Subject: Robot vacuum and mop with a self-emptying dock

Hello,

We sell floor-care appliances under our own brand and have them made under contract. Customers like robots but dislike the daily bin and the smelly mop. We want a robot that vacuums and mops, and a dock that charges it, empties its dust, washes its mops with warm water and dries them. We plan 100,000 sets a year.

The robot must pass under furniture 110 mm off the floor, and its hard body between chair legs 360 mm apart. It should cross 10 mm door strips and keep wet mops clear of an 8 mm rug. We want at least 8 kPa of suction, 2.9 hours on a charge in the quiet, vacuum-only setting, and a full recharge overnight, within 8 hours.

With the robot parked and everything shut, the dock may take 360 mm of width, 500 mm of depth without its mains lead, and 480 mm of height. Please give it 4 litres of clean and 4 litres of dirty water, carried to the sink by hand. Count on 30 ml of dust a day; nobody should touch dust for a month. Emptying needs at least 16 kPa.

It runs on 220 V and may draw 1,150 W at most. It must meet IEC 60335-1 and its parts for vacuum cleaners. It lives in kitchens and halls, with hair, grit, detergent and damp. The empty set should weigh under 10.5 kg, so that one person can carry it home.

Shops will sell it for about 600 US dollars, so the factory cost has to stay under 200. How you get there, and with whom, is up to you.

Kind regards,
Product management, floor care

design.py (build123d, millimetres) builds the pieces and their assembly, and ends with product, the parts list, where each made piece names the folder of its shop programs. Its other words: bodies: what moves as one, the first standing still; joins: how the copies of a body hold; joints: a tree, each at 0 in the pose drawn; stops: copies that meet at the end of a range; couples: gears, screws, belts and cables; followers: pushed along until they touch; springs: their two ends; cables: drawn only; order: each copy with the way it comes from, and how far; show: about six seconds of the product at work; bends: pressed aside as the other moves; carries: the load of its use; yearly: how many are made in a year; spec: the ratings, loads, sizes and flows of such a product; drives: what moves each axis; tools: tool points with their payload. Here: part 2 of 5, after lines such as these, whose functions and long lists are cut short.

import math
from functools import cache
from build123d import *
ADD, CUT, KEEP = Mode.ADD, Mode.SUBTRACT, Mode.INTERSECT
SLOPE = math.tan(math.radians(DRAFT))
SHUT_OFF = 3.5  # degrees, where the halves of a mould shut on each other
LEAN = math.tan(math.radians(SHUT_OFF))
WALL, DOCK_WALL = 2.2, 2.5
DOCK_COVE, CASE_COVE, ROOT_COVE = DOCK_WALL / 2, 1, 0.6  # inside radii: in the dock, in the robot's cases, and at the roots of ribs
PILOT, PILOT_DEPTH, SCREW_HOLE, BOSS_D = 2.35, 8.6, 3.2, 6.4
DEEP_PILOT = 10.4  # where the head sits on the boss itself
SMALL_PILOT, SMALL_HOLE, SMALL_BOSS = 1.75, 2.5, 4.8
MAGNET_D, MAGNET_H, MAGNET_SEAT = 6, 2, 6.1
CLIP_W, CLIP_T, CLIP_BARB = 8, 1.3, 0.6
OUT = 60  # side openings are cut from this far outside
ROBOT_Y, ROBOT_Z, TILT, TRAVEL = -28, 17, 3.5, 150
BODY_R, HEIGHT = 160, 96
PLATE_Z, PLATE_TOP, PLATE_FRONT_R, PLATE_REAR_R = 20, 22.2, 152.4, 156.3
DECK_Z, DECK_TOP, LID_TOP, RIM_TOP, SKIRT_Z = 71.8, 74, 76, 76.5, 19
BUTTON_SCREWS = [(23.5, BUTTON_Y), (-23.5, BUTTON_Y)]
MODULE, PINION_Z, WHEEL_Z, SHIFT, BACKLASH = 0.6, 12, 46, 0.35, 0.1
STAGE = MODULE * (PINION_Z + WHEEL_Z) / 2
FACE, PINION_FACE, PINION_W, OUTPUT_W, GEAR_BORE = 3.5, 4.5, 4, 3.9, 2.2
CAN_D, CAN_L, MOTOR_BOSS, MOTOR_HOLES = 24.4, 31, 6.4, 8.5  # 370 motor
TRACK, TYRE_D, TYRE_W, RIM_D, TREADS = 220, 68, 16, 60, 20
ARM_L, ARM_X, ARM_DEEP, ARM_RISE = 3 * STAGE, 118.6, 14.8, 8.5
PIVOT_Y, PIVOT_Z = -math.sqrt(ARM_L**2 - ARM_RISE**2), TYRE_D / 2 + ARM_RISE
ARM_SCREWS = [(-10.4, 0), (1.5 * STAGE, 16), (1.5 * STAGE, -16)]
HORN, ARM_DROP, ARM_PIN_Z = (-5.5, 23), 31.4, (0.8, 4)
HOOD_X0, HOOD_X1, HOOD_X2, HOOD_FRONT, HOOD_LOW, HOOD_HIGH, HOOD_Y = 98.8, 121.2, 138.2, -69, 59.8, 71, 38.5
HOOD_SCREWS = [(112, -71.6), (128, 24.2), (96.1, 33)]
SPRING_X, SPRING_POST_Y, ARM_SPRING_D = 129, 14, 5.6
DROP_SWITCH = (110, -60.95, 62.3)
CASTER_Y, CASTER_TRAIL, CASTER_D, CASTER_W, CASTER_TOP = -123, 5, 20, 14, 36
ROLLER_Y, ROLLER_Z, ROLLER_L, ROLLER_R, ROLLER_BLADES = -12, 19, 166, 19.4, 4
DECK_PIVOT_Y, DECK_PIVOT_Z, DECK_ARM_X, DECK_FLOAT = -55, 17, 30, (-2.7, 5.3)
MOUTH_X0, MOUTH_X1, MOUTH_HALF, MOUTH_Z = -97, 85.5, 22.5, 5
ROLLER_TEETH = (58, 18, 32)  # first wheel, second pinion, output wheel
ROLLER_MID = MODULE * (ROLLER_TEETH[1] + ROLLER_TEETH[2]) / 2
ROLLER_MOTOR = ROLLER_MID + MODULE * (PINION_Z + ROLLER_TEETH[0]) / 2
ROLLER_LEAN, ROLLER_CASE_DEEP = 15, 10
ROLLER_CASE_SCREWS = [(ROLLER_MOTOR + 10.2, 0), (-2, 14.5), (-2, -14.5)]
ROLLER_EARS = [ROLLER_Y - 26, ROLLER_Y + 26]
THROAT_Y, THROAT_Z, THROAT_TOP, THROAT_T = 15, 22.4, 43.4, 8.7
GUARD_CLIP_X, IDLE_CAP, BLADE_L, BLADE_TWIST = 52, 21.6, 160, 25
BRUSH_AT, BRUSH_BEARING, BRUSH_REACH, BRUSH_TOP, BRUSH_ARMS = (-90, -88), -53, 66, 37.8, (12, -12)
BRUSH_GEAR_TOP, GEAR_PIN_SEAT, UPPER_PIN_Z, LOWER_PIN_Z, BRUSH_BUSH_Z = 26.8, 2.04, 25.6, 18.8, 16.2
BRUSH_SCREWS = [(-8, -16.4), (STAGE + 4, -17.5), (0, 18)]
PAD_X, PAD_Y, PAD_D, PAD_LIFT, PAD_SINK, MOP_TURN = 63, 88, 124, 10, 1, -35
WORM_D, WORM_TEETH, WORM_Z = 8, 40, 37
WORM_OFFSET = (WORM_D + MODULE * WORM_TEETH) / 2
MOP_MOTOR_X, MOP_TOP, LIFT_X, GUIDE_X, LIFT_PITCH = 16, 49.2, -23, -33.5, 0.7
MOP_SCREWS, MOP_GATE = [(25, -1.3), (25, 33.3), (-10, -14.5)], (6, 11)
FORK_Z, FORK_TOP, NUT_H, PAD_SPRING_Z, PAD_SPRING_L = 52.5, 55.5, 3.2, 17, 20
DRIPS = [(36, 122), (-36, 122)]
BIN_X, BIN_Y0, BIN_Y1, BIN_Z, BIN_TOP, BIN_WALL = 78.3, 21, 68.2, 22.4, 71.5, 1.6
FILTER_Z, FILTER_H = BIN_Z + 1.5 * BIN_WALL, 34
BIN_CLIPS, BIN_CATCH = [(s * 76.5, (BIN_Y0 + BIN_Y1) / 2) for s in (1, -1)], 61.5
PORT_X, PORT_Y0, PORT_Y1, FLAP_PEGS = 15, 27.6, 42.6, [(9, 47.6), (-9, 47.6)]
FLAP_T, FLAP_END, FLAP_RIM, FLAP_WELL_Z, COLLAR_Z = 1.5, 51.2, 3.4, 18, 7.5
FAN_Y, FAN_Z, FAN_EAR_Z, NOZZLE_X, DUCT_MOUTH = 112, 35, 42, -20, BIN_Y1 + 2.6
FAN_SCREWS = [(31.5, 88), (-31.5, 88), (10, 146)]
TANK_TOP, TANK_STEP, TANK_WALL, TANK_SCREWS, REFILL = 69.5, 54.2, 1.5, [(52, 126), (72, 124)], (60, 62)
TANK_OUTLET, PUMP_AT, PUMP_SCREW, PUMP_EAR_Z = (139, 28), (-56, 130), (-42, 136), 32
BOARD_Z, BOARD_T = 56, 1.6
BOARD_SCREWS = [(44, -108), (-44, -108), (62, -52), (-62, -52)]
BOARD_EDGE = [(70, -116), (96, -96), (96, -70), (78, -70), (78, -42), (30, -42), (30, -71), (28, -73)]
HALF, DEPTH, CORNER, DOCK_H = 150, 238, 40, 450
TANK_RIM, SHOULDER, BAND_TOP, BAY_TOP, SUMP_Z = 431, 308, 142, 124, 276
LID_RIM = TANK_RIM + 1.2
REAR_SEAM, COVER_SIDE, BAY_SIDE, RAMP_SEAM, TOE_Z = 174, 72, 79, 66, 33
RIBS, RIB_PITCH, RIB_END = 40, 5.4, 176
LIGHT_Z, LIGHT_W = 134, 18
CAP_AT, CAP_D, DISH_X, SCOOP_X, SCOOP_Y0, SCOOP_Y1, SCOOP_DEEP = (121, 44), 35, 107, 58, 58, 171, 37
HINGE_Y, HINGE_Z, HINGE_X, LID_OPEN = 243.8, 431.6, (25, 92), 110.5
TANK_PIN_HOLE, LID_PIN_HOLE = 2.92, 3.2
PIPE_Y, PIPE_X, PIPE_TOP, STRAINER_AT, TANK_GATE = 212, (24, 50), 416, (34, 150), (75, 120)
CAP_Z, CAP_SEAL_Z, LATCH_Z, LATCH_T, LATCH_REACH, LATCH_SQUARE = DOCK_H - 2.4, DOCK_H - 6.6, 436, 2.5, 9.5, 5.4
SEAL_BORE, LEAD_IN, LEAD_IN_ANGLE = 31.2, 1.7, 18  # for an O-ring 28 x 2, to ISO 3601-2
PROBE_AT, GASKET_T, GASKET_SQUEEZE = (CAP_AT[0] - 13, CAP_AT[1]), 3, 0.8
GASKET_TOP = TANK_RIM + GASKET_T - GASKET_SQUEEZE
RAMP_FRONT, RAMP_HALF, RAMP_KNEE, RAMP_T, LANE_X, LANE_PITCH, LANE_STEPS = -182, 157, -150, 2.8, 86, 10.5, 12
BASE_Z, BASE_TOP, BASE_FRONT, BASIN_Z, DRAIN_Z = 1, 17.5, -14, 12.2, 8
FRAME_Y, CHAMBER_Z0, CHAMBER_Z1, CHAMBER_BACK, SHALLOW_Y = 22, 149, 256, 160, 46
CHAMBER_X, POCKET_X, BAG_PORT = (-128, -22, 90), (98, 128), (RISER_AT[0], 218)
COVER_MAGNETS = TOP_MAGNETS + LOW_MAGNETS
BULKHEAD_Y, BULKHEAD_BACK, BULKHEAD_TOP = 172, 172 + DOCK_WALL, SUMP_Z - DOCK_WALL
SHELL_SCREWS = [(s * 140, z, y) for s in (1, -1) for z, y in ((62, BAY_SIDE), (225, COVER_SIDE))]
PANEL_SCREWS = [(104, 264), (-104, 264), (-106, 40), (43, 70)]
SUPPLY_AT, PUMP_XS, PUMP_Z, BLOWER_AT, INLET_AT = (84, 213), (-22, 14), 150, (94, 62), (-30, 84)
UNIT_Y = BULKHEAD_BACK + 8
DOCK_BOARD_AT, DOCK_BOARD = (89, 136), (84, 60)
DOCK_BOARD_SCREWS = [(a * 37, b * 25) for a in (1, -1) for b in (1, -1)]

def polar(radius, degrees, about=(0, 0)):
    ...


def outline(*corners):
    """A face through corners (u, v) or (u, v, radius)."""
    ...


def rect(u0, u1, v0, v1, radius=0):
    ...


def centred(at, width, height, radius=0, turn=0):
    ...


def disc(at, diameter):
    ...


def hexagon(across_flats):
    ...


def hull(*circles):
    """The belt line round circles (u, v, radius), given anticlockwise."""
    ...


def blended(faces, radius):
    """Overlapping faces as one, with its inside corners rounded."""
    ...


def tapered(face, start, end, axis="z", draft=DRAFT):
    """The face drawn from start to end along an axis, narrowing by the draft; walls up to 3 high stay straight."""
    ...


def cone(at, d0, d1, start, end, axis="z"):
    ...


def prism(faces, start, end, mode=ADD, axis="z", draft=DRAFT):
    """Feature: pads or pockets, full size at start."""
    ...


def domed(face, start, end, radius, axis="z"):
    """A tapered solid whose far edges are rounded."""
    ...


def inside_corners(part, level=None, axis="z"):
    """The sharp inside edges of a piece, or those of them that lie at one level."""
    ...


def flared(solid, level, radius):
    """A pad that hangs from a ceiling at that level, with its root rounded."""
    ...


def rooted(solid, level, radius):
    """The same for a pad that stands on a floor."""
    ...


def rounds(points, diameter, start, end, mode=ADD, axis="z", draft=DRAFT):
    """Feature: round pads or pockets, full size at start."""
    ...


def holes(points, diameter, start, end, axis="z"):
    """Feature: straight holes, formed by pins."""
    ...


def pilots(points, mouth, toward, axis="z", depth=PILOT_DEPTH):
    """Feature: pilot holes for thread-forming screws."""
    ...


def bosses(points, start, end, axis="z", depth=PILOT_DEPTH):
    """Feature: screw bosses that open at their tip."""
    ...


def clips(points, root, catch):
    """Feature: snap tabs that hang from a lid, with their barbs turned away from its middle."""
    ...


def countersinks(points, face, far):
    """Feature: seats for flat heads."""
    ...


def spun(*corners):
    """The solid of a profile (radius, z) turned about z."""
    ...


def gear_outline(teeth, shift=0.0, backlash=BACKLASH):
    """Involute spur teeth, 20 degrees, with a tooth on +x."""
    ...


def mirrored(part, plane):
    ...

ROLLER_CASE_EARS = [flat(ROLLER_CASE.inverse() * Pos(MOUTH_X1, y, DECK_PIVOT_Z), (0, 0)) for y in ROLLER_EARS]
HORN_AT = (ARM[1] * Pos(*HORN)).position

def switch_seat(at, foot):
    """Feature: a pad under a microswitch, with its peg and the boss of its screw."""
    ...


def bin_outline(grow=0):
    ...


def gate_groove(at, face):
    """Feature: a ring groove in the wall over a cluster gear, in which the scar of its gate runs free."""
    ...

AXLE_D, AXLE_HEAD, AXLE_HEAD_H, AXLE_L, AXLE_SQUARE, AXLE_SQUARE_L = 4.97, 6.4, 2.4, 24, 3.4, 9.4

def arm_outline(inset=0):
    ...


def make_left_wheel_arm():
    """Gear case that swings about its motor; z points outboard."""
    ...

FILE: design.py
def make_right_wheel_arm():
    return mirrored(make_left_wheel_arm(), Plane.XZ)


def make_arm_cover():
    top = ARM_DEEP + 2
    with BuildPart() as cover:
        prism([arm_outline(0.15), *(disc(at, 6.9) for at in ARM_SCREWS[1:])], ARM_DEEP, top)
        rounds([(0, 0)], 8, top, top + 3)
        holes([(0, 0)], 4.4, ARM_DEEP, top + 1.2)
        rounds([(STAGE, 0)], 5, ARM_DEEP, 10.6)
        rounds([(2 * STAGE, 0)], 5, top, top + 0.4)
        for k, foot in enumerate(ARM_PIN_Z, 1):
            holes([(k * STAGE, 0)], GEAR_PIN_SEAT, 10.6, foot + 12.2)
        holes([(ARM_L, 0)], AXLE_HEAD + 0.2, ARM_DEEP, top)
        countersinks(ARM_SCREWS, top, ARM_DEEP)
    return cover.part


def rim_solid():
    edge = RIM_D / 2 - TYRE_W / 2 * SLOPE
    return spun((0, -TYRE_W / 2), (edge, -TYRE_W / 2), (RIM_D / 2, 0), (edge, TYRE_W / 2), (0, TYRE_W / 2))


def make_wheel_hub():
    half = TYRE_W / 2
    with BuildPart() as hub:
        add(rim_solid())
        rounds([(0, 0)], RIM_D - 4, half, 1, CUT)
        rounds([(0, 0)], RIM_D - 4, -half, -1, CUT)
        rounds([(0, 0)], 9, 1, half + 0.35)
        fillet(inside_corners(hub.part), 1)
        with PolarLocations(0, 6):
            prism(rect(4, RIM_D / 2 - 1, -0.7, 0.7), 1, 5)
        fillet([edge for edge in inside_corners(hub.part) if edge.bounding_box().max.Z < 4.9 or edge.bounding_box().size.Z > 1], 0.5)
        prism(centred((0, 0), AXLE_SQUARE + 0.24, AXLE_SQUARE + 0.24), half + 0.35, -1, CUT)
    return hub.part


def make_tyre():
    """Two staggered rows of tread blocks."""
    with BuildPart() as tyre:
        for way in (1, -1):
            rounds([(0, 0)], TYRE_D - 4, 0, way * TYRE_W / 2)
            with PolarLocations(0, TREADS, start_angle=(1 - way) * 90 / TREADS):
                prism(rect(RIM_D / 2 + 1, TYRE_D / 2 + 1, -3.6, 3.6), 0, way * TYRE_W / 2)
        add(spun((0, -9), (TYRE_D / 2 - 0.2, -9), (TYRE_D / 2, 0), (TYRE_D / 2 - 0.2, 9), (0, 9)), mode=KEEP)
        add(rim_solid(), mode=CUT)
    return tyre.part


def arch(u, radius, foot, centre):
    """A round-headed notch whose flanks lean for the mould."""
    at_foot, at_head = radius + (centre - foot) * LEAN, radius - radius * LEAN
    return outline((u - at_foot, foot), (u + at_foot, foot), (u + at_head, centre + radius, radius - 0.1), (u - at_head, centre + radius, radius - 0.1))


def pivot_notches():
    leaning = tapered(rect(HOOD_X0 - 3, HOOD_X2 + 3, HOOD_FRONT - 9, 0), PLATE_TOP, HOOD_LOW, draft=SHUT_OFF)
    return [tapered(arch(PIVOT_Y, radius, PLATE_TOP, PIVOT_Z + lift), x - 4, x + 4, "x", 0) & leaning for radius, lift, x in ((13.8, 0.15, HOOD_X0), (4.07, 0.08, HOOD_X2))]


def hood_boxes(inset=0):
    """The high one lies over the tyre, the low one over the arm."""
    box = lambda x1, y0, y1, top: domed(rect(HOOD_X0 + inset, x1 - inset, y0 + inset, y1 - inset, 4 - inset), PLATE_TOP, top - inset, 3 - inset)
    return [box(HOOD_X1, -HOOD_Y, HOOD_Y, HOOD_HIGH), box(HOOD_X2, HOOD_FRONT, 21.5, HOOD_LOW)]


@cache
def make_left_wheel_housing():
    with BuildPart() as hood:
        add(hood_boxes())
        fillet(inside_corners(hood.part), 1)
        rounds(HOOD_SCREWS, BOSS_D, PLATE_TOP, PLATE_TOP + 10)
        add(hood_boxes(2), mode=CUT)
        pilots(HOOD_SCREWS, PLATE_TOP, HOOD_HIGH)
        # bearings of the arm, its upper stop, and the slot for its horn
        add(pivot_notches(), mode=CUT)
        prism(rect(ARM_X + 1, ARM_X + 2.4, 1.2, 8), HOOD_LOW - 2, TYRE_D / 2 + 16.95)
        prism([rect(ARM_X - 8.6, SPRING_X + 3.6, HORN_AT.Y - 2.6, HORN_AT.Y + 2.6), rect(ARM_X - 0.5, ARM_X + 3.6, HORN_AT.Y - 3.4, -HOOD_Y)], HOOD_LOW - 2, HOOD_LOW + 1, CUT)
        # spring post and the drop switch's seat
        rounds([(SPRING_X, SPRING_POST_Y)], 4.2, HOOD_LOW, HOOD_HIGH)
        prism(rect(SPRING_X - 0.9, SPRING_X + 0.9, SPRING_POST_Y, SPRING_POST_Y + 6.5), HOOD_LOW - 2, HORN_AT.Z - 1.5)
        switch_seat(DROP_SWITCH, HOOD_LOW)
    return hood.part


def make_right_wheel_housing():
    return mirrored(make_left_wheel_housing(), Plane.YZ)


ARM_SPRING = dict(wire=0.7, outer=ARM_SPRING_D, active_coils=42, free_length=39, fitted_length=round(SPRING_POST_Y - HORN_AT.Y - 3.9, 1), ends="hooks")
PAD_SPRING = dict(wire=0.6, outer=9.6, active_coils=5, free_length=31, fitted_length=PAD_SPRING_L, ends="closed")


def coil(spring):
    with BuildPart() as tube:
        with BuildSketch():
            Circle(spring["outer"] / 2)
            Circle(spring["outer"] / 2 - spring["wire"], mode=CUT)
        extrude(amount=spring["fitted_length"])
    return tube.part


def make_arm_spring():
    return coil(ARM_SPRING)


def make_pad_spring():
    return coil(PAD_SPRING)


def caster_pin_hole():
    return cone((CASTER_TRAIL, CASTER_D / 2), 2.92, 2.92, OUT, -12, "x")


def make_caster_fork():
    with BuildPart() as fork:
        rounds([(0, 0)], 33, 21.6, 23.8)
        rounds([(0, 0)], 8, 23.8, CASTER_TOP + 0.3)
        pilots([(0, 0)], CASTER_TOP + 0.3, 0, depth=DEEP_PILOT)
        rounds([(0, 0)], 4.2, 21.6, 24.4, CUT)
        for side in (1, -1):
            prism(rect(side * (CASTER_W / 2 + 0.2), side * (CASTER_W / 2 + 3), -9, 11), 21.6, 5.5)
        prism([outline((-10, 19), (1.5, 5), (-10, 5)), outline((12, 10), (12, 5), (8, 5))], -12, 12, CUT, "x", 0)
        add(caster_pin_hole(), mode=CUT)
    return fork.part


def make_caster_wheel():
    """A barrel, cored from both ends."""
    half = CASTER_W / 2
    with BuildPart() as wheel:
        Sphere(CASTER_D / 2 - 0.1)
        prism(centred((0, 0), 30, 30), -half, half, KEEP, draft=0)
        for way in (1, -1):
            add(spun((3.2, way * half), (3.3, way * 1.2), (5.9, way * 1.2), (6.1, way * half)), mode=CUT)
        holes([(0, 0)], 3.2, -half, half)
    return wheel.part


# ---------------------------------------------------------------- robot: roller and side brush

def vault(half, start, top):
    """The hood over the roller, seen along it."""
    lean = (top - start) * 0.012
    return outline((ROLLER_Y - half, start), (ROLLER_Y + half, start), (ROLLER_Y + half - lean, top, half - 1), (ROLLER_Y - half + lean, top, half - 1))


def deck_side_cores():
    """The dust outlet, and the pilot holes for the gear case."""
    return [tapered(rect(-21, 21, 29, 39, 2), 40, 9.5, "y", 0), *(cone((y, DECK_PIVOT_Z), PILOT, PILOT, MOUTH_X1 + OUT, MOUTH_X1 - PILOT_DEPTH, "x") for y in ROLLER_EARS)]


def hub_notch():
    leaning = tapered(rect(0, MOUTH_X1 + 1.5, -50, 30), MOUTH_Z, 30, draft=SHUT_OFF)
    return tapered(arch(ROLLER_Y, 5.9, MOUTH_Z, ROLLER_Z + 0.1), MOUTH_X1 - 3, MOUTH_X1 + 2, "x", 0) & leaning


def deck_room(grow=0):
    """The chamber of the roller and the box over its outlet."""
    half, top = MOUTH_HALF - 2 + grow, ROLLER_Z + MOUTH_HALF - 2 + grow
    ends = tapered(rect(MOUTH_X0 + 2 - grow, MOUTH_X1 - 2 + grow, -50, 30), MOUTH_Z, 45)
    chamber = tapered(vault(half, MOUTH_Z, top), -100, 100, "x", 0) & ends
    idle_end, *_, drive_end = chamber.faces().sort_by(Axis.X)
    chamber = chamber.fillet(CASE_COVE, [edge for end in (idle_end, drive_end) for edge in end.edges().sort_by(Axis.Z)[1:]])
    return chamber + domed(rect(-24 - grow, 24 + grow, ROLLER_Y, 11 + grow, 2), MOUTH_Z, 41 + grow, CASE_COVE)


def idle_rib(way):
    """Flanks the idle cap, and blends into the deck's end wall."""
    wall, middle, half = MOUTH_X0 + 2.25, ROLLER_Y + way * (IDLE_CAP / 2 + 1.15), 1.1
    flank = [(-84.8, half), (wall, half, ROOT_COVE), (wall, half + 1.2), (wall - 1, half + 1.2)]
    return outline(*((x, middle + side * d, *radius) for side in (1, -1) for x, d, *radius in flank[::side]))


def make_roller_deck():
    front, rear = ROLLER_Y - MOUTH_HALF, ROLLER_Y + MOUTH_HALF
    with BuildPart() as deck:
        prism(vault(MOUTH_HALF, DECK_PIVOT_Z, ROLLER_Z + MOUTH_HALF), -100, 100, axis="x", draft=0)
        prism(rect(MOUTH_X0, MOUTH_X1, -50, 30), DECK_PIVOT_Z, 45, KEEP)
        prism(rect(-26, 26, ROLLER_Y, THROAT_Y, 3), DECK_PIVOT_Z, 43)
        fillet(inside_corners(deck.part), CASE_COVE)
        prism([rect(MOUTH_X0, MOUTH_X1, front, rear), rect(-26, 26, ROLLER_Y, 13, 3)], DECK_PIVOT_Z, MOUTH_Z)
        add(deck_room(), mode=CUT)
        # arms with trunnions, bosses for the gear case, and ledges for the guard's clips
        for side in (1, -1):
            prism(rect(side * (DECK_ARM_X - 2), side * (DECK_ARM_X + 2), DECK_PIVOT_Y - 3.4, front + 1), DECK_PIVOT_Z - 2, DECK_PIVOT_Z)
            prism(rect(side * (DECK_ARM_X - 2), side * (DECK_ARM_X + 2), DECK_PIVOT_Y - 3.4, front + 1), DECK_PIVOT_Z, DECK_PIVOT_Z + 2)
            rounds([(DECK_PIVOT_Y, DECK_PIVOT_Z)], 4.4, side * DECK_ARM_X, side * (DECK_ARM_X + 11.5), axis="x", draft=0)
            prism(centred((side * GUARD_CLIP_X, front), 10, 1.6), DECK_PIVOT_Z - 2, DECK_PIVOT_Z)
            prism(centred((side * GUARD_CLIP_X, rear), 10, 1.6), DECK_PIVOT_Z - 2, DECK_PIVOT_Z)
        rounds([(y, DECK_PIVOT_Z) for y in ROLLER_EARS], 7.6, MOUTH_X1, MOUTH_X1 - 10.5, axis="x", draft=0)
        # slot of the idle cap, and the notch for the drive hub
        add([tapered(idle_rib(way), 36.8, 9) & deck_room(1) for way in (1, -1)])
        prism(rect(MOUTH_X0 + 1, -84.8, ROLLER_Y - 1, ROLLER_Y + 1), 40, ROLLER_Z + IDLE_CAP / 2 + 0.15)
        add([hub_notch(), *deck_side_cores()], mode=CUT)
    return deck.part


GUARD_CLIPS = [(side * GUARD_CLIP_X, ROLLER_Y + way * MOUTH_HALF, way) for side in (1, -1) for way in (1, -1)]  # x, the deck's wall, outward
GUARD_CLIP_W, GUARD_CATCH = 9.2, DECK_PIVOT_Z + 0.1


def make_roller_guard():
    front, rear, low = ROLLER_Y - MOUTH_HALF, ROLLER_Y + MOUTH_HALF, MOUTH_Z - 2
    with BuildPart() as guard:
        prism(rect(MOUTH_X0, MOUTH_X1, front - 2.8, rear + 2.8, 3), low, MOUTH_Z)
        prism(rect(-82, 81, ROLLER_Y - 14.5, ROLLER_Y + 14.5, 2), low, MOUTH_Z, CUT)
        # rests that hold the idle cap up and the roller in its socket, and lugs that centre the guard
        prism(rect(-87.5, -85.3, ROLLER_Y - 6, ROLLER_Y + 6), MOUTH_Z, ROLLER_Z - IDLE_CAP / 2 - 0.15)
        prism(rect(-91.6, -89.2, ROLLER_Y - 9.8, ROLLER_Y + 9.8), MOUTH_Z, ROLLER_Z + 4)
        prism([centred((x, ROLLER_Y + way * 18.3), 2, 3.8, 0.8) for x in (MOUTH_X0 + 3.2, MOUTH_X1 - 3.2) for way in (1, -1)], MOUTH_Z, MOUTH_Z + 2.5)
        # four clips, each over a window that forms its barb
        section = [(1.05, MOUTH_Z), (2.5, MOUTH_Z), (2.3, 19.4), (1.4, 19.4), (0.2, 17.7), (0.2, GUARD_CATCH), (0.9, GUARD_CATCH)]
        for x, wall, way in GUARD_CLIPS:
            flanks = tapered(centred((x, wall), GUARD_CLIP_W, 12), MOUTH_Z, 20, draft=SHUT_OFF)
            add(tapered(outline(*((wall + way * d, z) for d, z in section)), x - 5, x + 5, "x", 0) & flanks)
            prism(rect(x - GUARD_CLIP_W / 2 - 0.1, x + GUARD_CLIP_W / 2 + 0.1, wall - way * 1.2, wall + way * 1.05), low, MOUTH_Z, CUT)
    return guard.part


def make_guard_lip():
    with BuildPart() as lip:
        Box(160, 4, MOUTH_Z - 2, align=(Align.CENTER, Align.CENTER, Align.MIN))
    return lip.part


def make_throat_seal():
    """Squeezed by a quarter between the floating deck and the bin's inlet, and bevelled so that the bin slides past."""
    with BuildPart() as seal:
        prism(rect(-25.5, 25.5, THROAT_Z, THROAT_TOP, 3), 0, THROAT_T, draft=1)
        prism(rect(-20, 20, 29.2, 38.6, 2), THROAT_T, 0, CUT, draft=1)
        prism(outline((THROAT_TOP - 1.4, THROAT_T), (THROAT_TOP + 1, THROAT_T), (THROAT_TOP + 1, THROAT_T - 4)), -30, 30, CUT, "x", 0)
    return seal.part


def roller_spine():
    """The core's outside; z runs from the idle end to the drive end."""
    return cone((0, 0), 20.4, 20.4 - 2 * ROLLER_L * SLOPE, -ROLLER_L / 2, ROLLER_L / 2)


def make_roller_core():
    half = ROLLER_L / 2
    with BuildPart() as core:
        add(roller_spine())
        prism(centred((0, 0), 6, 6, 0.5), half, half + 4.8)
        rounds([(0, 0)], 15.6, -half, half - 2.2, CUT)
        rounds([(0, 0)], 16.04, -half, 5 - half, CUT)
        rounds([(0, 0)], 2.6, half - 2.2, half + 3, CUT)
    return core.part


def make_roller_blades():
    """A sleeve with chevron blades, moulded over the core."""
    half = BLADE_L / 2
    with BuildPart() as blades:
        for way in (1, -1):
            for k in range(ROLLER_BLADES):
                blade = Rot(0, 0, 360 * (k + 0.5) / ROLLER_BLADES - BLADE_TWIST / 2) * outline((11, -1), (ROLLER_R, -0.55), (ROLLER_R, 0.55), (11, 1))
                add(Solid.extrude_linear_with_rotation(blade, (0, 0, 0), (0, 0, way * half), BLADE_TWIST), clean=False)
        rounds([(0, 0)], 23, -half, half, draft=0)
        add(roller_spine(), mode=CUT)
    return blades.part


def make_idle_cap():
    with BuildPart() as cap:
        prism(centred((0, 0), IDLE_CAP, IDLE_CAP, 2), 0, -5.4)
        prism(centred((0, 0), IDLE_CAP - 4, IDLE_CAP - 4, 1), -5.4, -2, CUT)
        rounds([(0, 0)], 10.4, 0, 0.6)
        rounds([(0, 0)], 8.04, 0.6, 5.6, draft=0)
        rounds([(0, 0)], 4, -2, 5.6, CUT)
    return cap.part


def roller_case_outline(inset=0):
    middle = (ROLLER_MID, 0, 20.4 - inset)
    return hull((0, 0, 12.8 - inset), middle, (ROLLER_MOTOR, 0, 14.5 - inset), middle)


def make_roller_gear_case():
    with BuildPart() as case:
        prism(roller_case_outline(), 0, ROLLER_CASE_DEEP)
        prism([hull((*ear, 4.2), (ear[0] * 0.4, ear[1] * 0.4, 6)) for ear in ROLLER_CASE_EARS], 0, 2)
        add(domed(roller_case_outline(2), ROLLER_CASE_DEEP, 2, CASE_COVE), mode=CUT)
        bosses(ROLLER_CASE_SCREWS, 2, ROLLER_CASE_DEEP)
        rounds([(ROLLER_MID, 0)], 5, 2, 2.2)
        holes([(ROLLER_MID, 0)], GEAR_PIN_SEAT, 1, 3)
        holes([(0, 0)], 11.3, 0, 2)
        holes([(ROLLER_MOTOR, 0)], MOTOR_BOSS + 0.1, 0, 2)
        holes([(ROLLER_MOTOR, MOTOR_HOLES), (ROLLER_MOTOR, -MOTOR_HOLES), *ROLLER_CASE_EARS], SCREW_HOLE, 0, 2)
    return case.part


def make_roller_gear_cover():
    top = ROLLER_CASE_DEEP + 2
    with BuildPart() as cover:
        prism([roller_case_outline(0.1), *(disc(at, 7) for at in ROLLER_CASE_SCREWS[1:])], ROLLER_CASE_DEEP, top)
        rounds([(-6, 0)], 4, ROLLER_CASE_DEEP, 6)  # thrust pad of the output gear
        holes([(ROLLER_MID, 0)], GEAR_PIN_SEAT, ROLLER_CASE_DEEP, top - 0.9)
        gate_groove((ROLLER_MID, 0), ROLLER_CASE_DEEP)
        countersinks(ROLLER_CASE_SCREWS, top, ROLLER_CASE_DEEP)
    return cover.part


def make_roller_cluster_gear():
    with BuildPart() as gear:
        prism(gear_outline(ROLLER_TEETH[0], -SHIFT), 0, FACE, draft=0)
        prism(gear_outline(ROLLER_TEETH[1]), FACE, FACE + 3.9, draft=0)
        holes([(0, 0)], GEAR_BORE, 0, FACE + 3.9)
    return gear.part


def make_roller_gear():
    with BuildPart() as gear:
        prism(gear_outline(ROLLER_TEETH[2]), 0, FACE, draft=0)
        rounds([(0, 0)], 11, 0, -4.1)
        prism(centred((0, 0), 6.2, 6.2, 0.5), -4.1, 1.2, CUT)
    return gear.part


def side_case_outline(inset=0):
    return hull((0, 0, 16.9 - inset), (STAGE, 0, 16.9 - inset))


def make_side_gear_housing():
    """Three stages on two axes: the motor stands over the lower gear's pin."""
    with BuildPart() as housing:
        prism(side_case_outline(), PLATE_TOP, BRUSH_TOP)
        rounds(BRUSH_SCREWS, BOSS_D, PLATE_TOP, PLATE_TOP + 10)
        add(domed(side_case_outline(2), PLATE_TOP, BRUSH_TOP - 2, CASE_COVE), mode=CUT)
        pilots(BRUSH_SCREWS, PLATE_TOP, BRUSH_TOP)
        rounds([(0, 0)], 5.5, BRUSH_TOP, BRUSH_TOP + 1.2)
        holes([(0, 0)], GEAR_PIN_SEAT, BRUSH_TOP - 2, UPPER_PIN_Z + 12.2)
        gate_groove((0, 0), BRUSH_TOP - 2)
        holes([(STAGE, 0)], MOTOR_BOSS + 0.1, BRUSH_TOP - 2, BRUSH_TOP)
        holes([(STAGE, MOTOR_HOLES), (STAGE, -MOTOR_HOLES)], 2.2, BRUSH_TOP - 2, BRUSH_TOP)
    return housing.part


def make_side_brush_gear():
    with BuildPart() as gear:
        prism(gear_outline(WHEEL_Z, -SHIFT), BRUSH_GEAR_TOP - OUTPUT_W, BRUSH_GEAR_TOP, draft=0)
        rounds([(0, 0)], 8.4, BRUSH_GEAR_TOP - OUTPUT_W, PLATE_TOP + 0.15)
        rounds([(0, 0)], 5.9, PLATE_TOP + 0.15, 13)
        prism(centred((0, 0), 4, 4), 13, 7.6)
        rounds([(0, 0)], 5.8, BRUSH_GEAR_TOP, BRUSH_GEAR_TOP + 0.3)  # carries the upper gear
        rounds([(0, 0)], SMALL_PILOT, 7.6, 16, CUT)
        holes([(0, 0)], GEAR_BORE, BRUSH_GEAR_TOP + 0.3, UPPER_PIN_Z - 0.1)  # carries the upper gear's pin
        rounds([(0, 0)], 1.4, UPPER_PIN_Z - 0.1, 17.5, CUT)
    return gear.part


def brush_sweep(lift=0):
    """The line of the bristles, from the hub down to the floor, which they press on."""
    return [(9, 6.4 + lift), (18, 6.4 + lift), (42, 0.3 + 0.6 * lift), (BRUSH_REACH, -0.3 + 0.55 * lift)]


def make_side_brush():
    with BuildPart() as brush:
        for turn in BRUSH_ARMS:
            arm = tapered(outline(*brush_sweep(), *brush_sweep(1.8)[::-1]), -4, 4, "y", 0)
            add(Rot(0, 0, turn) * (arm & tapered(outline((9, -2), (22, -2), (26, -1), (BRUSH_REACH, -0.8), (BRUSH_REACH, 0.8), (26, 1), (22, 2), (9, 2)), -1, 10, draft=0)))
        add(spun((0, 3.9), (4.6, 3.9), (4.8, 6.4), (11, 6.4), (11, 8.4, 1.5), (4.4, 9.4), (4.3, 12.9), (0, 12.9)))
        prism(centred((0, 0), 4.1, 4.1), 12.9, 7.6, CUT)
        holes([(0, 0)], SMALL_HOLE, 6, 7.6)
        holes([(0, 0)], 5.4, 3.9, 6)
    return brush.part


def washer(outer, inner, thickness):
    with BuildPart() as ring:
        with BuildSketch():
            Circle(outer / 2)
            Circle(inner / 2, mode=CUT)
        extrude(amount=thickness)
    return ring.part


def make_felt_washer():
    return washer(14, 6, 2)


# ---------------------------------------------------------------- robot: mop drives

def mop_footprint():
    return [disc((0, 0), 31.6), rect(-9, MOP_MOTOR_X, 6, 24, 2), rect(MOP_MOTOR_X - 2.4, 42, 1.3, 30.7, 1), rect(LIFT_X - 7.8, -13, -8.8, 8.8, 2),
            disc((GUIDE_X, 0), 7.5), *(disc(at, BOSS_D + 0.6) for at in MOP_SCREWS)]


def mop_motor_holes():
    """For the motor's screw, and for the driver that reaches it."""
    at = (WORM_OFFSET, WORM_Z - MOTOR_HOLES)
    return [cone(at, 7.4, 6.2, -9 - OUT, -6, "x"), cone(at, 3.7, 3.2, -6, MOP_MOTOR_X + 0.3, "x")]

@cache
def make_left_mop_case():
    floor = PLATE_TOP + 2
    with BuildPart() as case:
        prism(blended(mop_footprint(), CASE_COVE), PLATE_TOP, MOP_TOP)
        add([domed(pocket, MOP_TOP, floor, CASE_COVE) for pocket in (disc((0, 0), 27.2), rect(-6.8, MOP_MOTOR_X - 1.8, 8, 21.8, 1.4))], mode=CUT)
        # cradle of the motor, pocket of the lift motor with a way for its wires, and the fork's guide
        add(domed(rect(MOP_MOTOR_X - 0.2, 44, WORM_OFFSET - 12.4, WORM_OFFSET + 12.4, 0.9), MOP_TOP, WORM_Z - CAN_D / 2, ROOT_COVE), mode=CUT)
        prism(centred((MOP_MOTOR_X - 1, WORM_OFFSET), 5, MOTOR_BOSS + 0.5), MOP_TOP, WORM_Z - MOTOR_BOSS / 2 - 0.1, CUT)
        prism([centred((LIFT_X, 0), 10.7, 12.7, CASE_COVE), centred((LIFT_X, 7.5), 4.4, 6)], MOP_TOP, floor + 1.2, CUT)
        prism([centred((LIFT_X + 5.5, 0), 4, 4.4, CASE_COVE), *(centred((LIFT_X + 5.5, y), 6, 2.7, CASE_COVE) for y in (5, -5))], MOP_TOP, floor + 1.2, CUT)
        prism((disc((LIFT_X, 0), 12.15) & centred((LIFT_X, 0), 10.15, 13)).face(), floor + 1.2, floor, CUT)
        rounds([(GUIDE_X, 0)], 4, PLATE_TOP, 38, CUT)
        rounds([(GUIDE_X, 0)], 3.36, MOP_TOP, 38, CUT)
        prism(rect(41, MOP_MOTOR_X + CAN_L + 2.1, WORM_OFFSET - 4, WORM_OFFSET + 4), PLATE_TOP, WORM_Z - CAN_D / 2)
        prism(rect(MOP_MOTOR_X + CAN_L + 0.05, MOP_MOTOR_X + CAN_L + 2.1, WORM_OFFSET - 4, WORM_OFFSET + 4), WORM_Z - CAN_D / 2, WORM_Z - 4)
        add(mop_motor_holes(), mode=CUT)
        # lower bearing of the worm wheel
        add(rooted(tapered(disc((0, 0), 18.4), floor, WORM_Z - 2.2), floor, CASE_COVE))
        rounds([(0, 0)], 14.3, WORM_Z - 2.2, PLATE_TOP, CUT)
        for mouth in (PLATE_TOP, MOP_TOP):
            rounds(MOP_SCREWS, PILOT, mouth, (PLATE_TOP + MOP_TOP) / 2, CUT)
    return case.part


def make_right_mop_case():
    return mirrored(make_left_mop_case(), Plane.XZ)


def make_mop_cover():
    """Flat, so that it serves the other side turned over."""
    with BuildPart() as cover:
        prism(mop_footprint(), -WALL / 2, WALL / 2)
        holes([(0, 0)], 10.8, -2, 2)
        holes([(LIFT_X, 0)], 5, -2, 2)
        holes([(GUIDE_X, 0), *MOP_SCREWS], SCREW_HOLE, -2, 2)
    return cover.part


def make_worm_wheel():
    """Straight teeth with play enough for the worm's lead"""
    with BuildPart() as wheel:
        prism(gear_outline(WORM_TEETH, backlash=0.4), WORM_Z - 2, WORM_Z + 2, draft=0)
        rounds([(0, 0)], 13.95, WORM_Z - 2, 27.5)
        rounds([(0, 0)], 12.4, WORM_Z + 2, MOP_TOP - 0.25)
        rounds([(0, 0)], 10.5, MOP_TOP - 0.25, MOP_TOP + WALL - 0.2)
        rounds([(0, 0)], 10.4, 27.5, PAD_SPRING_Z + PAD_SPRING_L, CUT)
        prism(hexagon(6.35), PAD_SPRING_Z + PAD_SPRING_L, MOP_TOP + WALL, CUT)
    return wheel.part


def make_spindle():
    with BuildPart() as spindle:
        rounds([(0, 0)], 13.4, PAD_SPRING_Z, 7.6)
        prism(hexagon(6.3), PAD_SPRING_Z, FORK_TOP)
        prism(hexagon(9.2), 7.6, 13.1, CUT)
        holes([(0, 0)], MAGNET_SEAT, 13.1, 13.1 + MAGNET_H)
        rounds([(0, 0)], 3.2, 15, 43.5, CUT)
        pilots([(0, 0)], FORK_TOP, 0, depth=DEEP_PILOT)
    return spindle.part


def make_lift_fork():
    """The nut lifts it from below, under a roof."""
    with BuildPart() as fork:
        prism(hull((0, 0, 7), (LIFT_X, 0, 6.4), (GUIDE_X, 0, 3.6), (LIFT_X, 0, 6.4)), FORK_Z, FORK_TOP)
        rounds([(LIFT_X, 0)], 11.6, FORK_TOP, FORK_TOP + 2.4)
        rounds([(GUIDE_X, 0)], 6.8, FORK_TOP, FORK_TOP + 3)
        prism(Pos(LIFT_X, 0) * hexagon(6.92), FORK_Z, FORK_Z + NUT_H, CUT, draft=0)
        holes([(0, 0)], 7.4, FORK_Z, FORK_TOP)
        holes([(LIFT_X, 0)], 4.5, FORK_TOP, FORK_TOP + 2.4)
        holes([(GUIDE_X, 0)], 2.92, FORK_Z, FORK_TOP + 3)
    return fork.part


def make_pad_holder():
    """Water drips between the two rings and runs through the holes into the cloth."""
    drip = math.dist(DRIPS[0], (PAD_X, PAD_Y))
    with BuildPart() as holder:
        rounds([(0, 0)], PAD_D - 6, 4, 6)
        add([spun((r - 0.6, 6), (r + 0.6, 6), (r + 0.6, 7), (r - 0.6, 7)) for r in (drip - 5, drip + 5)])
        with PolarLocations(0, 6):
            prism(rect(6, drip - 5, -0.6, 0.6), 6, 7)
        rounds([(0, 0)], 15, 6, 7.4)
        prism(hexagon(9), 7.4, 13)
        holes([(0, 0)], 4.4, 4, 13)
        holes([(0, 0)], MAGNET_SEAT, 13 - MAGNET_H, 13)
        holes([polar(drip, 30 * k) for k in range(12)], 5, 4, 6)
        holes([polar(25, 30 + 60 * k) for k in range(6)], 19, 4, 6)
    return holder.part


def make_pad_cloth():
    return washer(PAD_D, 26, 4)


# ---------------------------------------------------------------- robot: bin, fan duct and water tank

def bin_windows():
    """The inlet at the front, the outlet behind the filter, and a catch for the lid in each end."""
    catches = [tapered(centred((y, BIN_CATCH - 1.2), CLIP_W + 0.4, 2.6), math.copysign(BIN_X + OUT, x), x - math.copysign(1, x), "x", 0) for x, y in BIN_CLIPS]
    return [tapered(rect(-21, 21, 29.6, 39.4, 2), BIN_Y0 - OUT, BIN_Y0 + 3, "y", 0), tapered(rect(-23, 23, 28, 52, 2), BIN_Y1 + OUT, BIN_Y1 - 3, "y", 0), *catches]


def make_dust_bin():
    floor = BIN_Z + BIN_WALL
    with BuildPart() as bin_:
        add(domed(bin_outline(), BIN_TOP, BIN_Z, 1.5 * BIN_WALL))
        add(domed(bin_outline(-BIN_WALL), BIN_TOP, floor, BIN_WALL / 2), mode=CUT)
        # guides of the filter, and two rests that keep it clear of the floor's radius
        prism([rect(side * 30.1, side * 32, 53.7, 67) for side in (1, -1)] + [rect(side * 26.5, side * 32, 53.7, 55.6) for side in (1, -1)], floor, 60)
        roots = [edge for edge in inside_corners(bin_.part) if edge.bounding_box().min.Z < floor + 1]
        fillet([edge for edge in roots if edge.center().Z < floor + 1 or edge.center().Y > 60], ROOT_COVE)  # the seat of the filter's front corners stays square
        prism([rect(side * 23, side * 24.6, 57, 64) for side in (1, -1)], floor, FILTER_Z)
        prism(rect(-PORT_X + 3, PORT_X - 3, PORT_Y0 + 2.8, PORT_Y1 - 1.2, 3), BIN_Z, floor, CUT)
        rounds(FLAP_PEGS, 3.4, BIN_Z, BIN_Z - 2)
        add(bin_windows(), mode=CUT)
    return bin_.part


def make_bin_lid():
    with BuildPart() as lid:
        prism(bin_outline(), BIN_TOP, BIN_TOP + 1.8)
        prism(list((bin_outline(-BIN_WALL - 0.1) - bin_outline(-BIN_WALL - 1.5) - [centred(at, 10, CLIP_W + 2) for at in BIN_CLIPS]).faces()), BIN_TOP, BIN_TOP - 2.5)
        clips(BIN_CLIPS, BIN_TOP, BIN_CATCH)
        prism(centred((0, 61), 40, 1.6), BIN_TOP, FILTER_Z + FILTER_H + 0.2)  # holds the filter down
        # two finger wells
        for side in (1, -1):
            add(flared(domed(centred((side * 18, 38), 23.6, 19.6, 6), BIN_TOP, BIN_TOP - 9, 1.8 + CASE_COVE), BIN_TOP, CASE_COVE))
            add(domed(centred((side * 18, 38), 20, 16, 4.2), BIN_TOP + 1.8, BIN_TOP - 7.2, CASE_COVE), mode=CUT)
    return lid.part


def make_bin_flap():
    """The robot's fan sucks it shut; the dock's pulls it down into the port."""
    with BuildPart() as flap:
        prism(rect(0.6 - PORT_X, PORT_X - 0.6, PORT_Y0 + 0.6, FLAP_END - 0.4, 2), 0, FLAP_T)
        holes(FLAP_PEGS, 3, 0, FLAP_T)
    return flap.part


def make_flap_gasket():
    return foam_frame(43.6, FLAP_END - PORT_Y0 + 2 * FLAP_RIM, FLAP_RIM, 3.4)


def fan_passage(grow=0):
    """Tall behind the filter, and low under the fan."""
    half, end, low, high = 27 + grow, FAN_Y + 24 + grow, FAN_Z - 3.4 + grow, 56 + grow
    side = outline((DUCT_MOUTH - 3, PLATE_TOP), (end + 1, PLATE_TOP), (end + 1, low), (78.4 + grow, low, 3 - grow), (78.1 + grow, high, 1.5 + grow), (DUCT_MOUTH - 3, high))
    passage = (across(side) & tapered(outline((-half, 60), (half, 60), (half, end, 24 + grow), (-half, end, 24 + grow)), PLATE_TOP, high + 1)).solid()
    return passage.fillet(1 + grow, passage.faces().sort_by(Axis.Z)[-1].edges().filter_by(Axis.Y))


def behind_mouth():
    return tapered(rect(-OUT, OUT, DUCT_MOUTH, BODY_R), PLATE_TOP, DECK_Z)


def make_fan_duct():
    """Leads the air from the filter to the fan's eye."""
    with BuildPart() as duct:
        add(fan_passage(2) & behind_mouth())
        prism(centred((FAN_SCREWS[2][0], FAN_Y + 28), 2, 9), PLATE_TOP, FAN_Z - 3)
        rounds(FAN_SCREWS, BOSS_D + 0.4, PLATE_TOP, FAN_EAR_Z)
        add(fan_passage(), mode=CUT)
        holes([(0, FAN_Y)], 28, FAN_Z - 3.4, FAN_Z - 1.4)
        pilots(FAN_SCREWS, PLATE_TOP, FAN_EAR_Z)
        pilots(FAN_SCREWS, FAN_EAR_Z, PLATE_TOP)
    return duct.part


def foam_frame(width, height, rim, thickness):
    with BuildPart() as gasket:
        with BuildSketch():
            RectangleRounded(width, height, 3)
            RectangleRounded(width - 2 * rim, height - 2 * rim, 1.5, mode=CUT)
        extrude(amount=thickness)
    return gasket.part


def make_filter_gasket():
    return foam_frame(58, 35.6, 5, 4.4)


def make_fan_gasket():
    return washer(44, 28, 2)


def make_exhaust_duct():
    with BuildPart() as duct:
        prism(centred((0, 0), 25.4, 21.4, 2.5), 0, 9)
        prism(centred((0, 0), 22.15, 18.15, 1), 0, 3, CUT)
        prism(centred((0, 0), 21, 17, 1), 3, 9, CUT)
    return duct.part


def make_silencer():
    with BuildPart() as foam:
        Box(21.4, 17.4, 6, align=(Align.CENTER, Align.CENTER, Align.MIN))
    return foam.part


def water_tank_outline(inset=0, deep=False):
    """The tank lies along the rim: deep behind the mop drive, shallow over its motor."""
    left, front, radius = 40 + inset, 117.5 + inset, 3.5 - inset
    rest = [(170, front)] if deep else [(82 + inset, front, 2.5 + inset), (82 + inset, 53.5 + inset, radius), (170, 53.5 + inset)]
    face = (outline((left, front, radius), *rest, (170, 170), (left, 170)) & disc((0, 0), 304 - 2 * inset)).face()
    return face.fillet_2d(radius, [corner for corner in face.vertices() if math.hypot(corner.X, corner.Y) > 151.9 - inset])


def water_tank_body(inset=0):
    return [domed(water_tank_outline(inset, deep), TANK_TOP, floor + inset, 1.5 * TANK_WALL - inset) for deep, floor in ((False, TANK_STEP), (True, PLATE_TOP))]


def water_tank_ports():
    return [cone(TANK_OUTLET, 4.1, 4.1, 40 - OUT, 43, "x"), cone(REFILL, 6, 6, 140 + OUT, 133, "y")]


def make_water_tank():
    with BuildPart() as tank:
        add(water_tank_body())
        add(water_tank_body(TANK_WALL), mode=CUT)
        rounds(TANK_SCREWS, BOSS_D, PLATE_TOP + TANK_WALL, PLATE_TOP + 10.2)
        fillet(inside_corners(tank.part, PLATE_TOP + TANK_WALL), ROOT_COVE)
        pilots(TANK_SCREWS, PLATE_TOP, TANK_TOP)
        add(water_tank_ports(), mode=CUT)
    return tank.part


def make_water_tank_lid():
    with BuildPart() as lid:
        prism(water_tank_outline(), TANK_TOP, TANK_TOP + 1.8)
        prism((water_tank_outline(TANK_WALL + 0.1) - water_tank_outline(TANK_WALL + 1.3)).face(), TANK_TOP, TANK_TOP - 1.5)
        holes([(110, 80)], 1, TANK_TOP, TANK_TOP + 1.8)  # vent
    return lid.part


# ---------------------------------------------------------------- circuit boards, bare

MAIN_BOARD_CORNERS = [*BOARD_EDGE, *((-x, y) for x, y in BOARD_EDGE[::-1])]
BUTTON_BOARD, BUTTON_HOLE = (56, 18), 2.7
SOCKET_PINS = 5.75  # behind the board's edge


def make_main_board():
    with BuildPart() as board:
        prism(outline(*MAIN_BOARD_CORNERS), 0, BOARD_T)
        holes(BOARD_SCREWS, SCREW_HOLE, 0, BOARD_T)
    return board.part


def make_button_board():
    with BuildPart() as board:
        prism(centred((0, 0), *BUTTON_BOARD), 0, BOARD_T)
        holes([(x, 0) for x, _ in BUTTON_SCREWS], BUTTON_HOLE, 0, BOARD_T)
    return board.part


def make_dock_board():
    with BuildPart() as board:
        prism(centred((0, 0), *DOCK_BOARD), 0, BOARD_T)
        holes(DOCK_BOARD_SCREWS, SCREW_HOLE, 0, BOARD_T)
    return board.part


# ---------------------------------------------------------------- dock: skin

def plan(inset=0):
    """The tower from above: widest at the rear seam, from where the shells leave their moulds."""
    front, rear = HALF - REAR_SEAM * SLOPE - inset, HALF - (DEPTH - REAR_SEAM) * SLOPE - inset
    side = [(front, inset, CORNER - inset), (HALF - inset, REAR_SEAM), (rear, DEPTH - inset, CORNER - inset)]
    return outline(*side, *((-c[0], *c[1:]) for c in side[::-1]))


def liner_plan(inset):
    """What fits inside the shells."""
    return rect(inset - HALF + 1.6, HALF - 1.6 - inset, inset, DEPTH - inset, CORNER - inset)


def across(face):
    """A side view, drawn through the tower's width."""
    return tapered(face, -HALF - 30, HALF + 30, "x", 0)


def tower_core(inset):
    return tapered(plan(inset), -30, SHOULDER + 30, draft=0)


def shell_side():
    seam, toe = REAR_SEAM - 0.2, RAMP_SEAM + 0.2
    return outline((seam, BASE_Z), (seam, SHOULDER - 0.2), (COVER_SIDE + 0.4, SHOULDER - 1.3), (COVER_SIDE + 0.4, BAND_TOP - 0.2, 32.6), (-30, BAND_TOP - 1.2),
                   (-30, BAY_TOP + 0.3), (BAY_SIDE, BAY_TOP - 0.8, 13), (BAY_SIDE, TOE_Z + 4, 14), (toe, TOE_Z), (toe, BASE_Z + 1.2))


def cover_side():
    return outline((-30, BAND_TOP - 0.3), (COVER_SIDE - 0.4, BAND_TOP + 0.7, 31.8), (COVER_SIDE - 0.4, SHOULDER - 1.1), (-30, SHOULDER - 0.1))


def panel_side():
    return outline((REAR_SEAM + 0.2, BASE_Z), (DEPTH + 30, BASE_Z + 0.9), (DEPTH + 30, SHOULDER - 1.1), (REAR_SEAM + 0.2, SHOULDER - 0.2))


def make_side_shell():
    """Both flanks and the band over the bay."""
    with BuildPart() as shell:
        add(tower_core(0))
        add(tower_core(DOCK_WALL), mode=CUT)
        add(across(shell_side()), mode=KEEP)
        # flanges behind the bay's edge and behind the front cover, with their bosses
        for side in (1, -1):
            prism(rect(side * 133.5, side * (HALF - 2.5), TOE_Z + 19, BAY_TOP - 15), BAY_SIDE, BAY_SIDE + DOCK_WALL, axis="y")
            prism(rect(side * 133.5, side * (HALF - 2.5), 178, BULKHEAD_TOP - 2), COVER_SIDE + 0.4, COVER_SIDE + DOCK_WALL, axis="y")
        for y in (BAY_SIDE, COVER_SIDE):
            fillet(inside_corners(shell.part, y + DOCK_WALL, "y"), DOCK_COVE)
        for x, z, y in SHELL_SCREWS:
            bosses([(x, z)], y + DOCK_WALL, y + DOCK_WALL + 10, "y")
        prism(centred((0, LIGHT_Z), LIGHT_W, 3.4, 1.7), 0, DOCK_WALL, CUT, "y")
    return shell.part


def make_light_guide():
    with BuildPart() as guide:
        prism(centred((0, 0), LIGHT_W - 0.1, 3.3, 1.65), 0, DOCK_WALL + 0.2)
        prism(centred((0, 0), LIGHT_W + 6, 8, 1), 0, -2)
    return guide.part


SEAL_SIZE = (CHAMBER_X[2] - CHAMBER_X[0] + 8, CHAMBER_Z1 - CHAMBER_Z0 + 8)
SEAL_AT = ((CHAMBER_X[2] + CHAMBER_X[0]) / 2, (CHAMBER_Z1 + CHAMBER_Z0) / 2)


def make_front_cover():
    """Fluted; the flutes fade out toward the bottom. Its rib shuts the bag chamber."""
    width, height = SEAL_SIZE
    flute = Solid.make_cone(3.6, 3, SHOULDER - RIB_END, Plane((0, -3, SHOULDER), z_dir=(0, 0, -1)))
    with BuildPart() as cover:
        add(tower_core(0))
        add(tower_core(DOCK_WALL), mode=CUT)
        add(across(cover_side()), mode=KEEP)
        rib = tapered(centred(SEAL_AT, width - 2.2, height - 2.2, 3), 1, FRAME_Y - 2.8, "y") - tapered(centred(SEAL_AT, width - 5.4, height - 5.4, 1.4), FRAME_Y - 2.8, 0, "y")
        add(rib & tower_core(DOCK_WALL / 2))
        prism([centred((27 * k - 104, SEAL_AT[1]), 1.6, height - 4) for k in range(7)], DOCK_WALL, 15, axis="y")  # they bear the vacuum
        rounds(COVER_MAGNETS, 9, DOCK_WALL, FRAME_Y - 0.1, axis="y")
        holes(COVER_MAGNETS, MAGNET_SEAT, FRAME_Y - 0.1, FRAME_Y - 0.1 - MAGNET_H, "y")
        rounds(COVER_MAGNETS, 5, FRAME_Y - 0.1 - MAGNET_H, DOCK_WALL, CUT, "y")
        with GridLocations(RIB_PITCH, 0, RIBS, 1):
            add(flute, mode=CUT)
    return cover.part


def make_chamber_seal():
    return foam_frame(*SEAL_SIZE, 4, 4)


def panel_wells():
    return [cone(at, 8.2, 7, DEPTH, UNIT_Y + 2.2, "y") for at in PANEL_SCREWS]


def make_rear_panel():
    with BuildPart() as panel:
        add(tower_core(0))
        add(tower_core(DOCK_WALL), mode=CUT)
        add(across(panel_side()), mode=KEEP)
        rounds(PANEL_SCREWS, 12.4, DEPTH - DOCK_WALL, UNIT_Y, axis="y")
        add(panel_wells(), mode=CUT)
        holes(PANEL_SCREWS, SCREW_HOLE, UNIT_Y, UNIT_Y + 2.2, "y")
        prism(centred(INLET_AT, 27.5, 32, 1), DEPTH, DEPTH - DOCK_WALL, CUT, "y")
        vents = [centred((x + 7 * k, z), 3, 34, 1.5) for x, z in ((10, 205), (36, 36)) for k in range(9)]
        prism(vents, DEPTH, DEPTH - DOCK_WALL, CUT, "y")
    return panel.part


def tank_plan(inset=0, seam=0, seam_corner=1.6):
    """The left half of the tower: inset on its outer sides, seam on the side that faces the other tank."""
    x0, x1, corner = 0.3 + seam, HALF + 0.2 - inset, CORNER + 0.5 - inset
    return outline((x0, inset - 0.6, seam_corner), (x1, inset - 0.6, corner), (x1, DEPTH + 0.3 - inset, corner), (x0, DEPTH + 0.3 - inset, seam_corner))


def scoop(grow=0):
    """The hand recess between the lids, seen from the side."""
    floor = DOCK_H - SCOOP_DEEP - grow
    return outline((SCOOP_Y0 - grow, DOCK_H + 1), (SCOOP_Y0 + 6 - grow, floor, 5 + grow), (SCOOP_Y1 - 3 + grow, floor, 26 + grow), (SCOOP_Y1 + grow, DOCK_H + 1))


def hinge_lug(face, x0, x1):
    """A lug with draft both ways from the hinge's level."""
    span = rect(x0, x1, DEPTH - 3, DEPTH + 30)
    return tapered(face, x0 - 1, x1 + 1, "x", 0) & (tapered(span, HINGE_Z, HINGE_Z + 16) + tapered(span, HINGE_Z, HINGE_Z - 16))


def hinge_holes(diameter):
    return [cone((HINGE_Y, HINGE_Z), diameter, diameter, start, x - 8 * math.copysign(1, start), "x") for x, start in zip(HINGE_X, (-OUT, HALF + OUT))]


def scoop_plug(grow, x1):
    """The recess where it crosses the seam between the tanks, with leaning ends."""
    return tapered(scoop(grow), -4, x1, "x", 0) & tapered(rect(-4, x1, 0, DEPTH), DOCK_H + 1, DOCK_H - 50, draft=SHUT_OFF)


def scoop_notch():
    return scoop_plug(DOCK_WALL + GASKET_T - GASKET_SQUEEZE, 7.5)


def strainer_seat(at, floor):
    """Feature: four lugs round a strainer, between its slots."""
    prism([centred(polar(7.1, 45 + 90 * k, at), 1.8, 4, 0, 45 + 90 * k) for k in range(4)], floor, floor + 3)


def tank(clean):
    """Four litres to the hand recess, 4.8 to the rim; two standpipes, and a closed well for the level probe that also carries the latch's striker."""
    step, floor, pipes = SHOULDER + 0.3, SUMP_Z + DOCK_WALL, [(x, PIPE_Y) for x in PIPE_X]
    lug = hull((HINGE_Y, HINGE_Z, 4), (DEPTH - 0.9, TANK_RIM - 3.4, 1), (DEPTH - 1.1, TANK_RIM - 11, 1))
    with BuildPart() as body:
        prism(tank_plan(), TANK_RIM, step)
        add(domed(tank_plan(8, 1.29, 4.4), step, SUMP_Z, DOCK_WALL + DOCK_COVE))
        fillet(inside_corners(body.part, step), DOCK_COVE)
        add(domed(tank_plan(DOCK_WALL, DOCK_WALL, 2.8), TANK_RIM, step + DOCK_WALL, DOCK_COVE), mode=CUT)
        add(domed(tank_plan(8 + DOCK_WALL, 1.29 + DOCK_WALL, 2), step + 2 * DOCK_WALL, floor, DOCK_COVE), mode=CUT)
        add(scoop_notch(), mode=CUT)
        rounds(pipes, 16.6, floor, PIPE_TOP)
        fillet(inside_corners(body.part, floor), DOCK_COVE)
        rounds(pipes, 13, SUMP_Z, PIPE_TOP, CUT)
        rounds([PROBE_AT], 17.4, floor, LATCH_Z - DEEP_PILOT)
        rounds([PROBE_AT], 13.2, SUMP_Z, LATCH_Z - DEEP_PILOT - WALL, CUT)
        bosses([PROBE_AT], LATCH_Z - DEEP_PILOT, LATCH_Z, depth=DEEP_PILOT)
        if clean:
            strainer_seat(STRAINER_AT, floor)
            prism(centred((70, DEPTH - 1), 4, 8), TANK_RIM, TANK_RIM - 2.5, CUT)  # vent, under the gasket
        add([hinge_lug(lug, x + way * 2.7, x + way * 6.9) for x in HINGE_X for way in (1, -1)])
        add(hinge_holes(TANK_PIN_HOLE), mode=CUT)
    return body.part


def make_clean_tank():
    return tank(True)


def make_dirty_tank():
    return mirrored(tank(False), Plane.YZ)


def scoop_solid(grow, x0):
    solid = tapered(scoop(grow), x0, SCOOP_X + grow + 1, "x", 0) & tapered(rect(-20, SCOOP_X + grow, 30, 200), DOCK_H, DOCK_H - 50, draft=3)
    return solid.fillet(DOCK_COVE + grow, solid.faces().sort_by(Axis.X)[-1].edges().sort_by(Axis.Z)[:-1])


@cache
def make_left_lid():
    rim, ceiling = LID_RIM, DOCK_H - DOCK_WALL
    dish = lambda grow: outline((-5, SCOOP_Y0 - grow), (DISH_X + grow, SCOOP_Y0 - grow, 6 + grow), (DISH_X + grow, SCOOP_Y1 + 3 + grow, 14 + grow), (-5, SCOOP_Y1 + 3 + grow))
    lug = hull((HINGE_Y, HINGE_Z, 4), (HINGE_Y + 10, HINGE_Z, 2), (DEPTH + 0.3, rim + 9, 0.6), (DEPTH + 0.3, rim + 1, 0.6))
    with BuildPart() as lid:
        prism(tank_plan(-0.9), rim, DOCK_H)
        fillet(lid.edges().group_by(Axis.Z)[-1], 1.2)
        add(domed(tank_plan(DOCK_WALL - 0.9, DOCK_WALL), rim, ceiling, DOCK_COVE), mode=CUT)
        prism(tank_plan(0.2, -3), rim, GASKET_TOP, CUT)  # seat of the gasket
        # shallow dish, and the deep recess inside it
        prism((dish(2.5) & rect(1.5, HALF, 0, DEPTH)).face(), ceiling, ceiling - 1.6)
        hollow = scoop_solid(DOCK_WALL, 1) & tapered(rect(-20, HALF, 0, DEPTH), 380, ceiling - 1.6, draft=0)
        add(flared(hollow, ceiling - 1.6, ROOT_COVE))
        prism(dish(0), DOCK_H, DOCK_H - 1.6, CUT)
        add(scoop_solid(0, -1), mode=CUT)
        # seat of the cap; its seal slides in over a lead-in with rounded edges
        bore, mouth = SEAL_BORE / 2, SEAL_BORE / 2 + LEAD_IN * math.tan(math.radians(LEAD_IN_ANGLE))
        rounds([CAP_AT], CAP_D + 5, ceiling, ceiling - 2.2)
        rounds([CAP_AT], SEAL_BORE + 4, ceiling - 2.2, CAP_SEAL_Z - 1.7)
        add(Pos(*CAP_AT) * spun((0, DOCK_H), (CAP_D / 2 + 0.4, DOCK_H), (CAP_D / 2 + 0.4, CAP_Z), (mouth, CAP_Z, 0.3), (bore, CAP_Z - LEAD_IN, 0.6), (bore, CAP_SEAL_Z), (0, CAP_SEAL_Z)), mode=CUT)
        holes([CAP_AT], 28.4, CAP_SEAL_Z - 1.7, CAP_SEAL_Z)
        add([hinge_lug(lug, x - 2.4, x + 2.4) for x in HINGE_X])
        add(hinge_holes(LID_PIN_HOLE), mode=CUT)
    return lid.part


def make_right_lid():
    return mirrored(make_left_lid(), Plane.YZ)


def gasket_dip():
    return scoop_plug(DOCK_WALL, 9)


@cache
def make_left_gasket():
    """Closed-cell sponge that follows the tank's rim and dips under the recess"""
    top = GASKET_TOP
    with BuildPart() as gasket:
        prism((tank_plan(0.3, 0.7) - tank_plan(5, 5.2)).face(), top - GASKET_T, top)
        prism((scoop(DOCK_WALL + GASKET_T) & rect(0, DEPTH, 300, top)).face(), 1, 5.5, axis="x", draft=0)
        add(gasket_dip(), mode=CUT)
    return gasket.part


def make_right_gasket():
    return mirrored(make_left_gasket(), Plane.YZ)


def make_filler_cap():
    """A quarter turn frees the lid, and it then pulls out for filling. One half of its top falls away to a finger's hold."""
    stem, tip, shoulder = LATCH_Z - CAP_Z, CAP_SEAL_Z - CAP_Z - 2.4, SEAL_BORE / 2 - 0.3  # the shoulder pushes the seal past the lead-in
    with BuildPart() as cap:
        add(spun((0, -0.6), (12, -0.6, CASE_COVE), (12.1, tip), (13.96, tip), (14.04, -LEAD_IN), (shoulder - 0.1, -LEAD_IN), (shoulder, 0), (CAP_D / 2, 0), (CAP_D / 2, 2.7, 0.7), (0, 2.7)))
        add(flared(tapered(disc((0, 0), 7.4), -0.6, stem), -0.6, CASE_COVE))
        prism(centred((0, 0), LATCH_SQUARE, LATCH_SQUARE, 1), stem, stem - LATCH_T)
        pilots([(0, 0)], stem - LATCH_T, 0, depth=DEEP_PILOT)
        add(tapered(outline((0, 1.1), (16.4, 2.7), (16.4, 4), (0, 4)), -20, 20, "x", 0) & cone((0, 0), CAP_D - 3, CAP_D - 3, 0, 4), mode=CUT)
    return cap.part


def make_latch():
    """Hooks under the head of the striker screw, with a ramp on each flank"""
    with BuildPart() as latch:
        prism(hull((0, 0, 5.8), (LATCH_REACH - 4.4, 0, 4.4)), -LATCH_T, 0)
        prism([outline((way * 1.6, 0), (way * 6, -1.3), (way * 6, 0)) for way in (1, -1)], 6.2, LATCH_REACH + 1, CUT, "x", 0)
        prism(centred((0, 0), LATCH_SQUARE + 0.1, LATCH_SQUARE + 0.1, 1), -LATCH_T, 0, CUT)
    return latch.part


def ramp_z(y):
    """The height of the ramp: the plane that the robot stands on, and a steeper lip."""
    knee = ROBOT_Z + (max(y, RAMP_KNEE) - ROBOT_Y) * math.tan(math.radians(TILT))
    return knee if y >= RAMP_KNEE else knee - (knee - 2) * (RAMP_KNEE - y) / (RAMP_KNEE - RAMP_FRONT)


def ramp_plan(inset=0, rear=RAMP_SEAM - 0.2):
    flank = lambda y: HALF - 1.2 - inset + (RAMP_HALF - HALF + 1.2) * (RAMP_SEAM - y) / (RAMP_SEAM - RAMP_FRONT)
    side = [(flank(RAMP_FRONT + inset), RAMP_FRONT + inset, 24 - inset), (flank(rear), rear)]
    return outline(*side, *((-c[0], *c[1:]) for c in side[::-1]))


def under_ramp(depth):
    """All that lies so far under the running surface."""
    return across(outline((RAMP_FRONT - 5, -9), (RAMP_SEAM + 9, -9), *((y, ramp_z(y) - depth) for y in (RAMP_SEAM + 9, RAMP_KNEE, RAMP_FRONT - 5))))


def ramp_room():
    return tapered(ramp_plan(2.6, 80), 0, TOE_Z + 1) & under_ramp(RAMP_T) & across(outline((RAMP_FRONT + 9, 0), (BASE_FRONT + 1, 0), (BASE_FRONT + 1 - 40 * LEAN, 40), (RAMP_FRONT + 9, 40)))
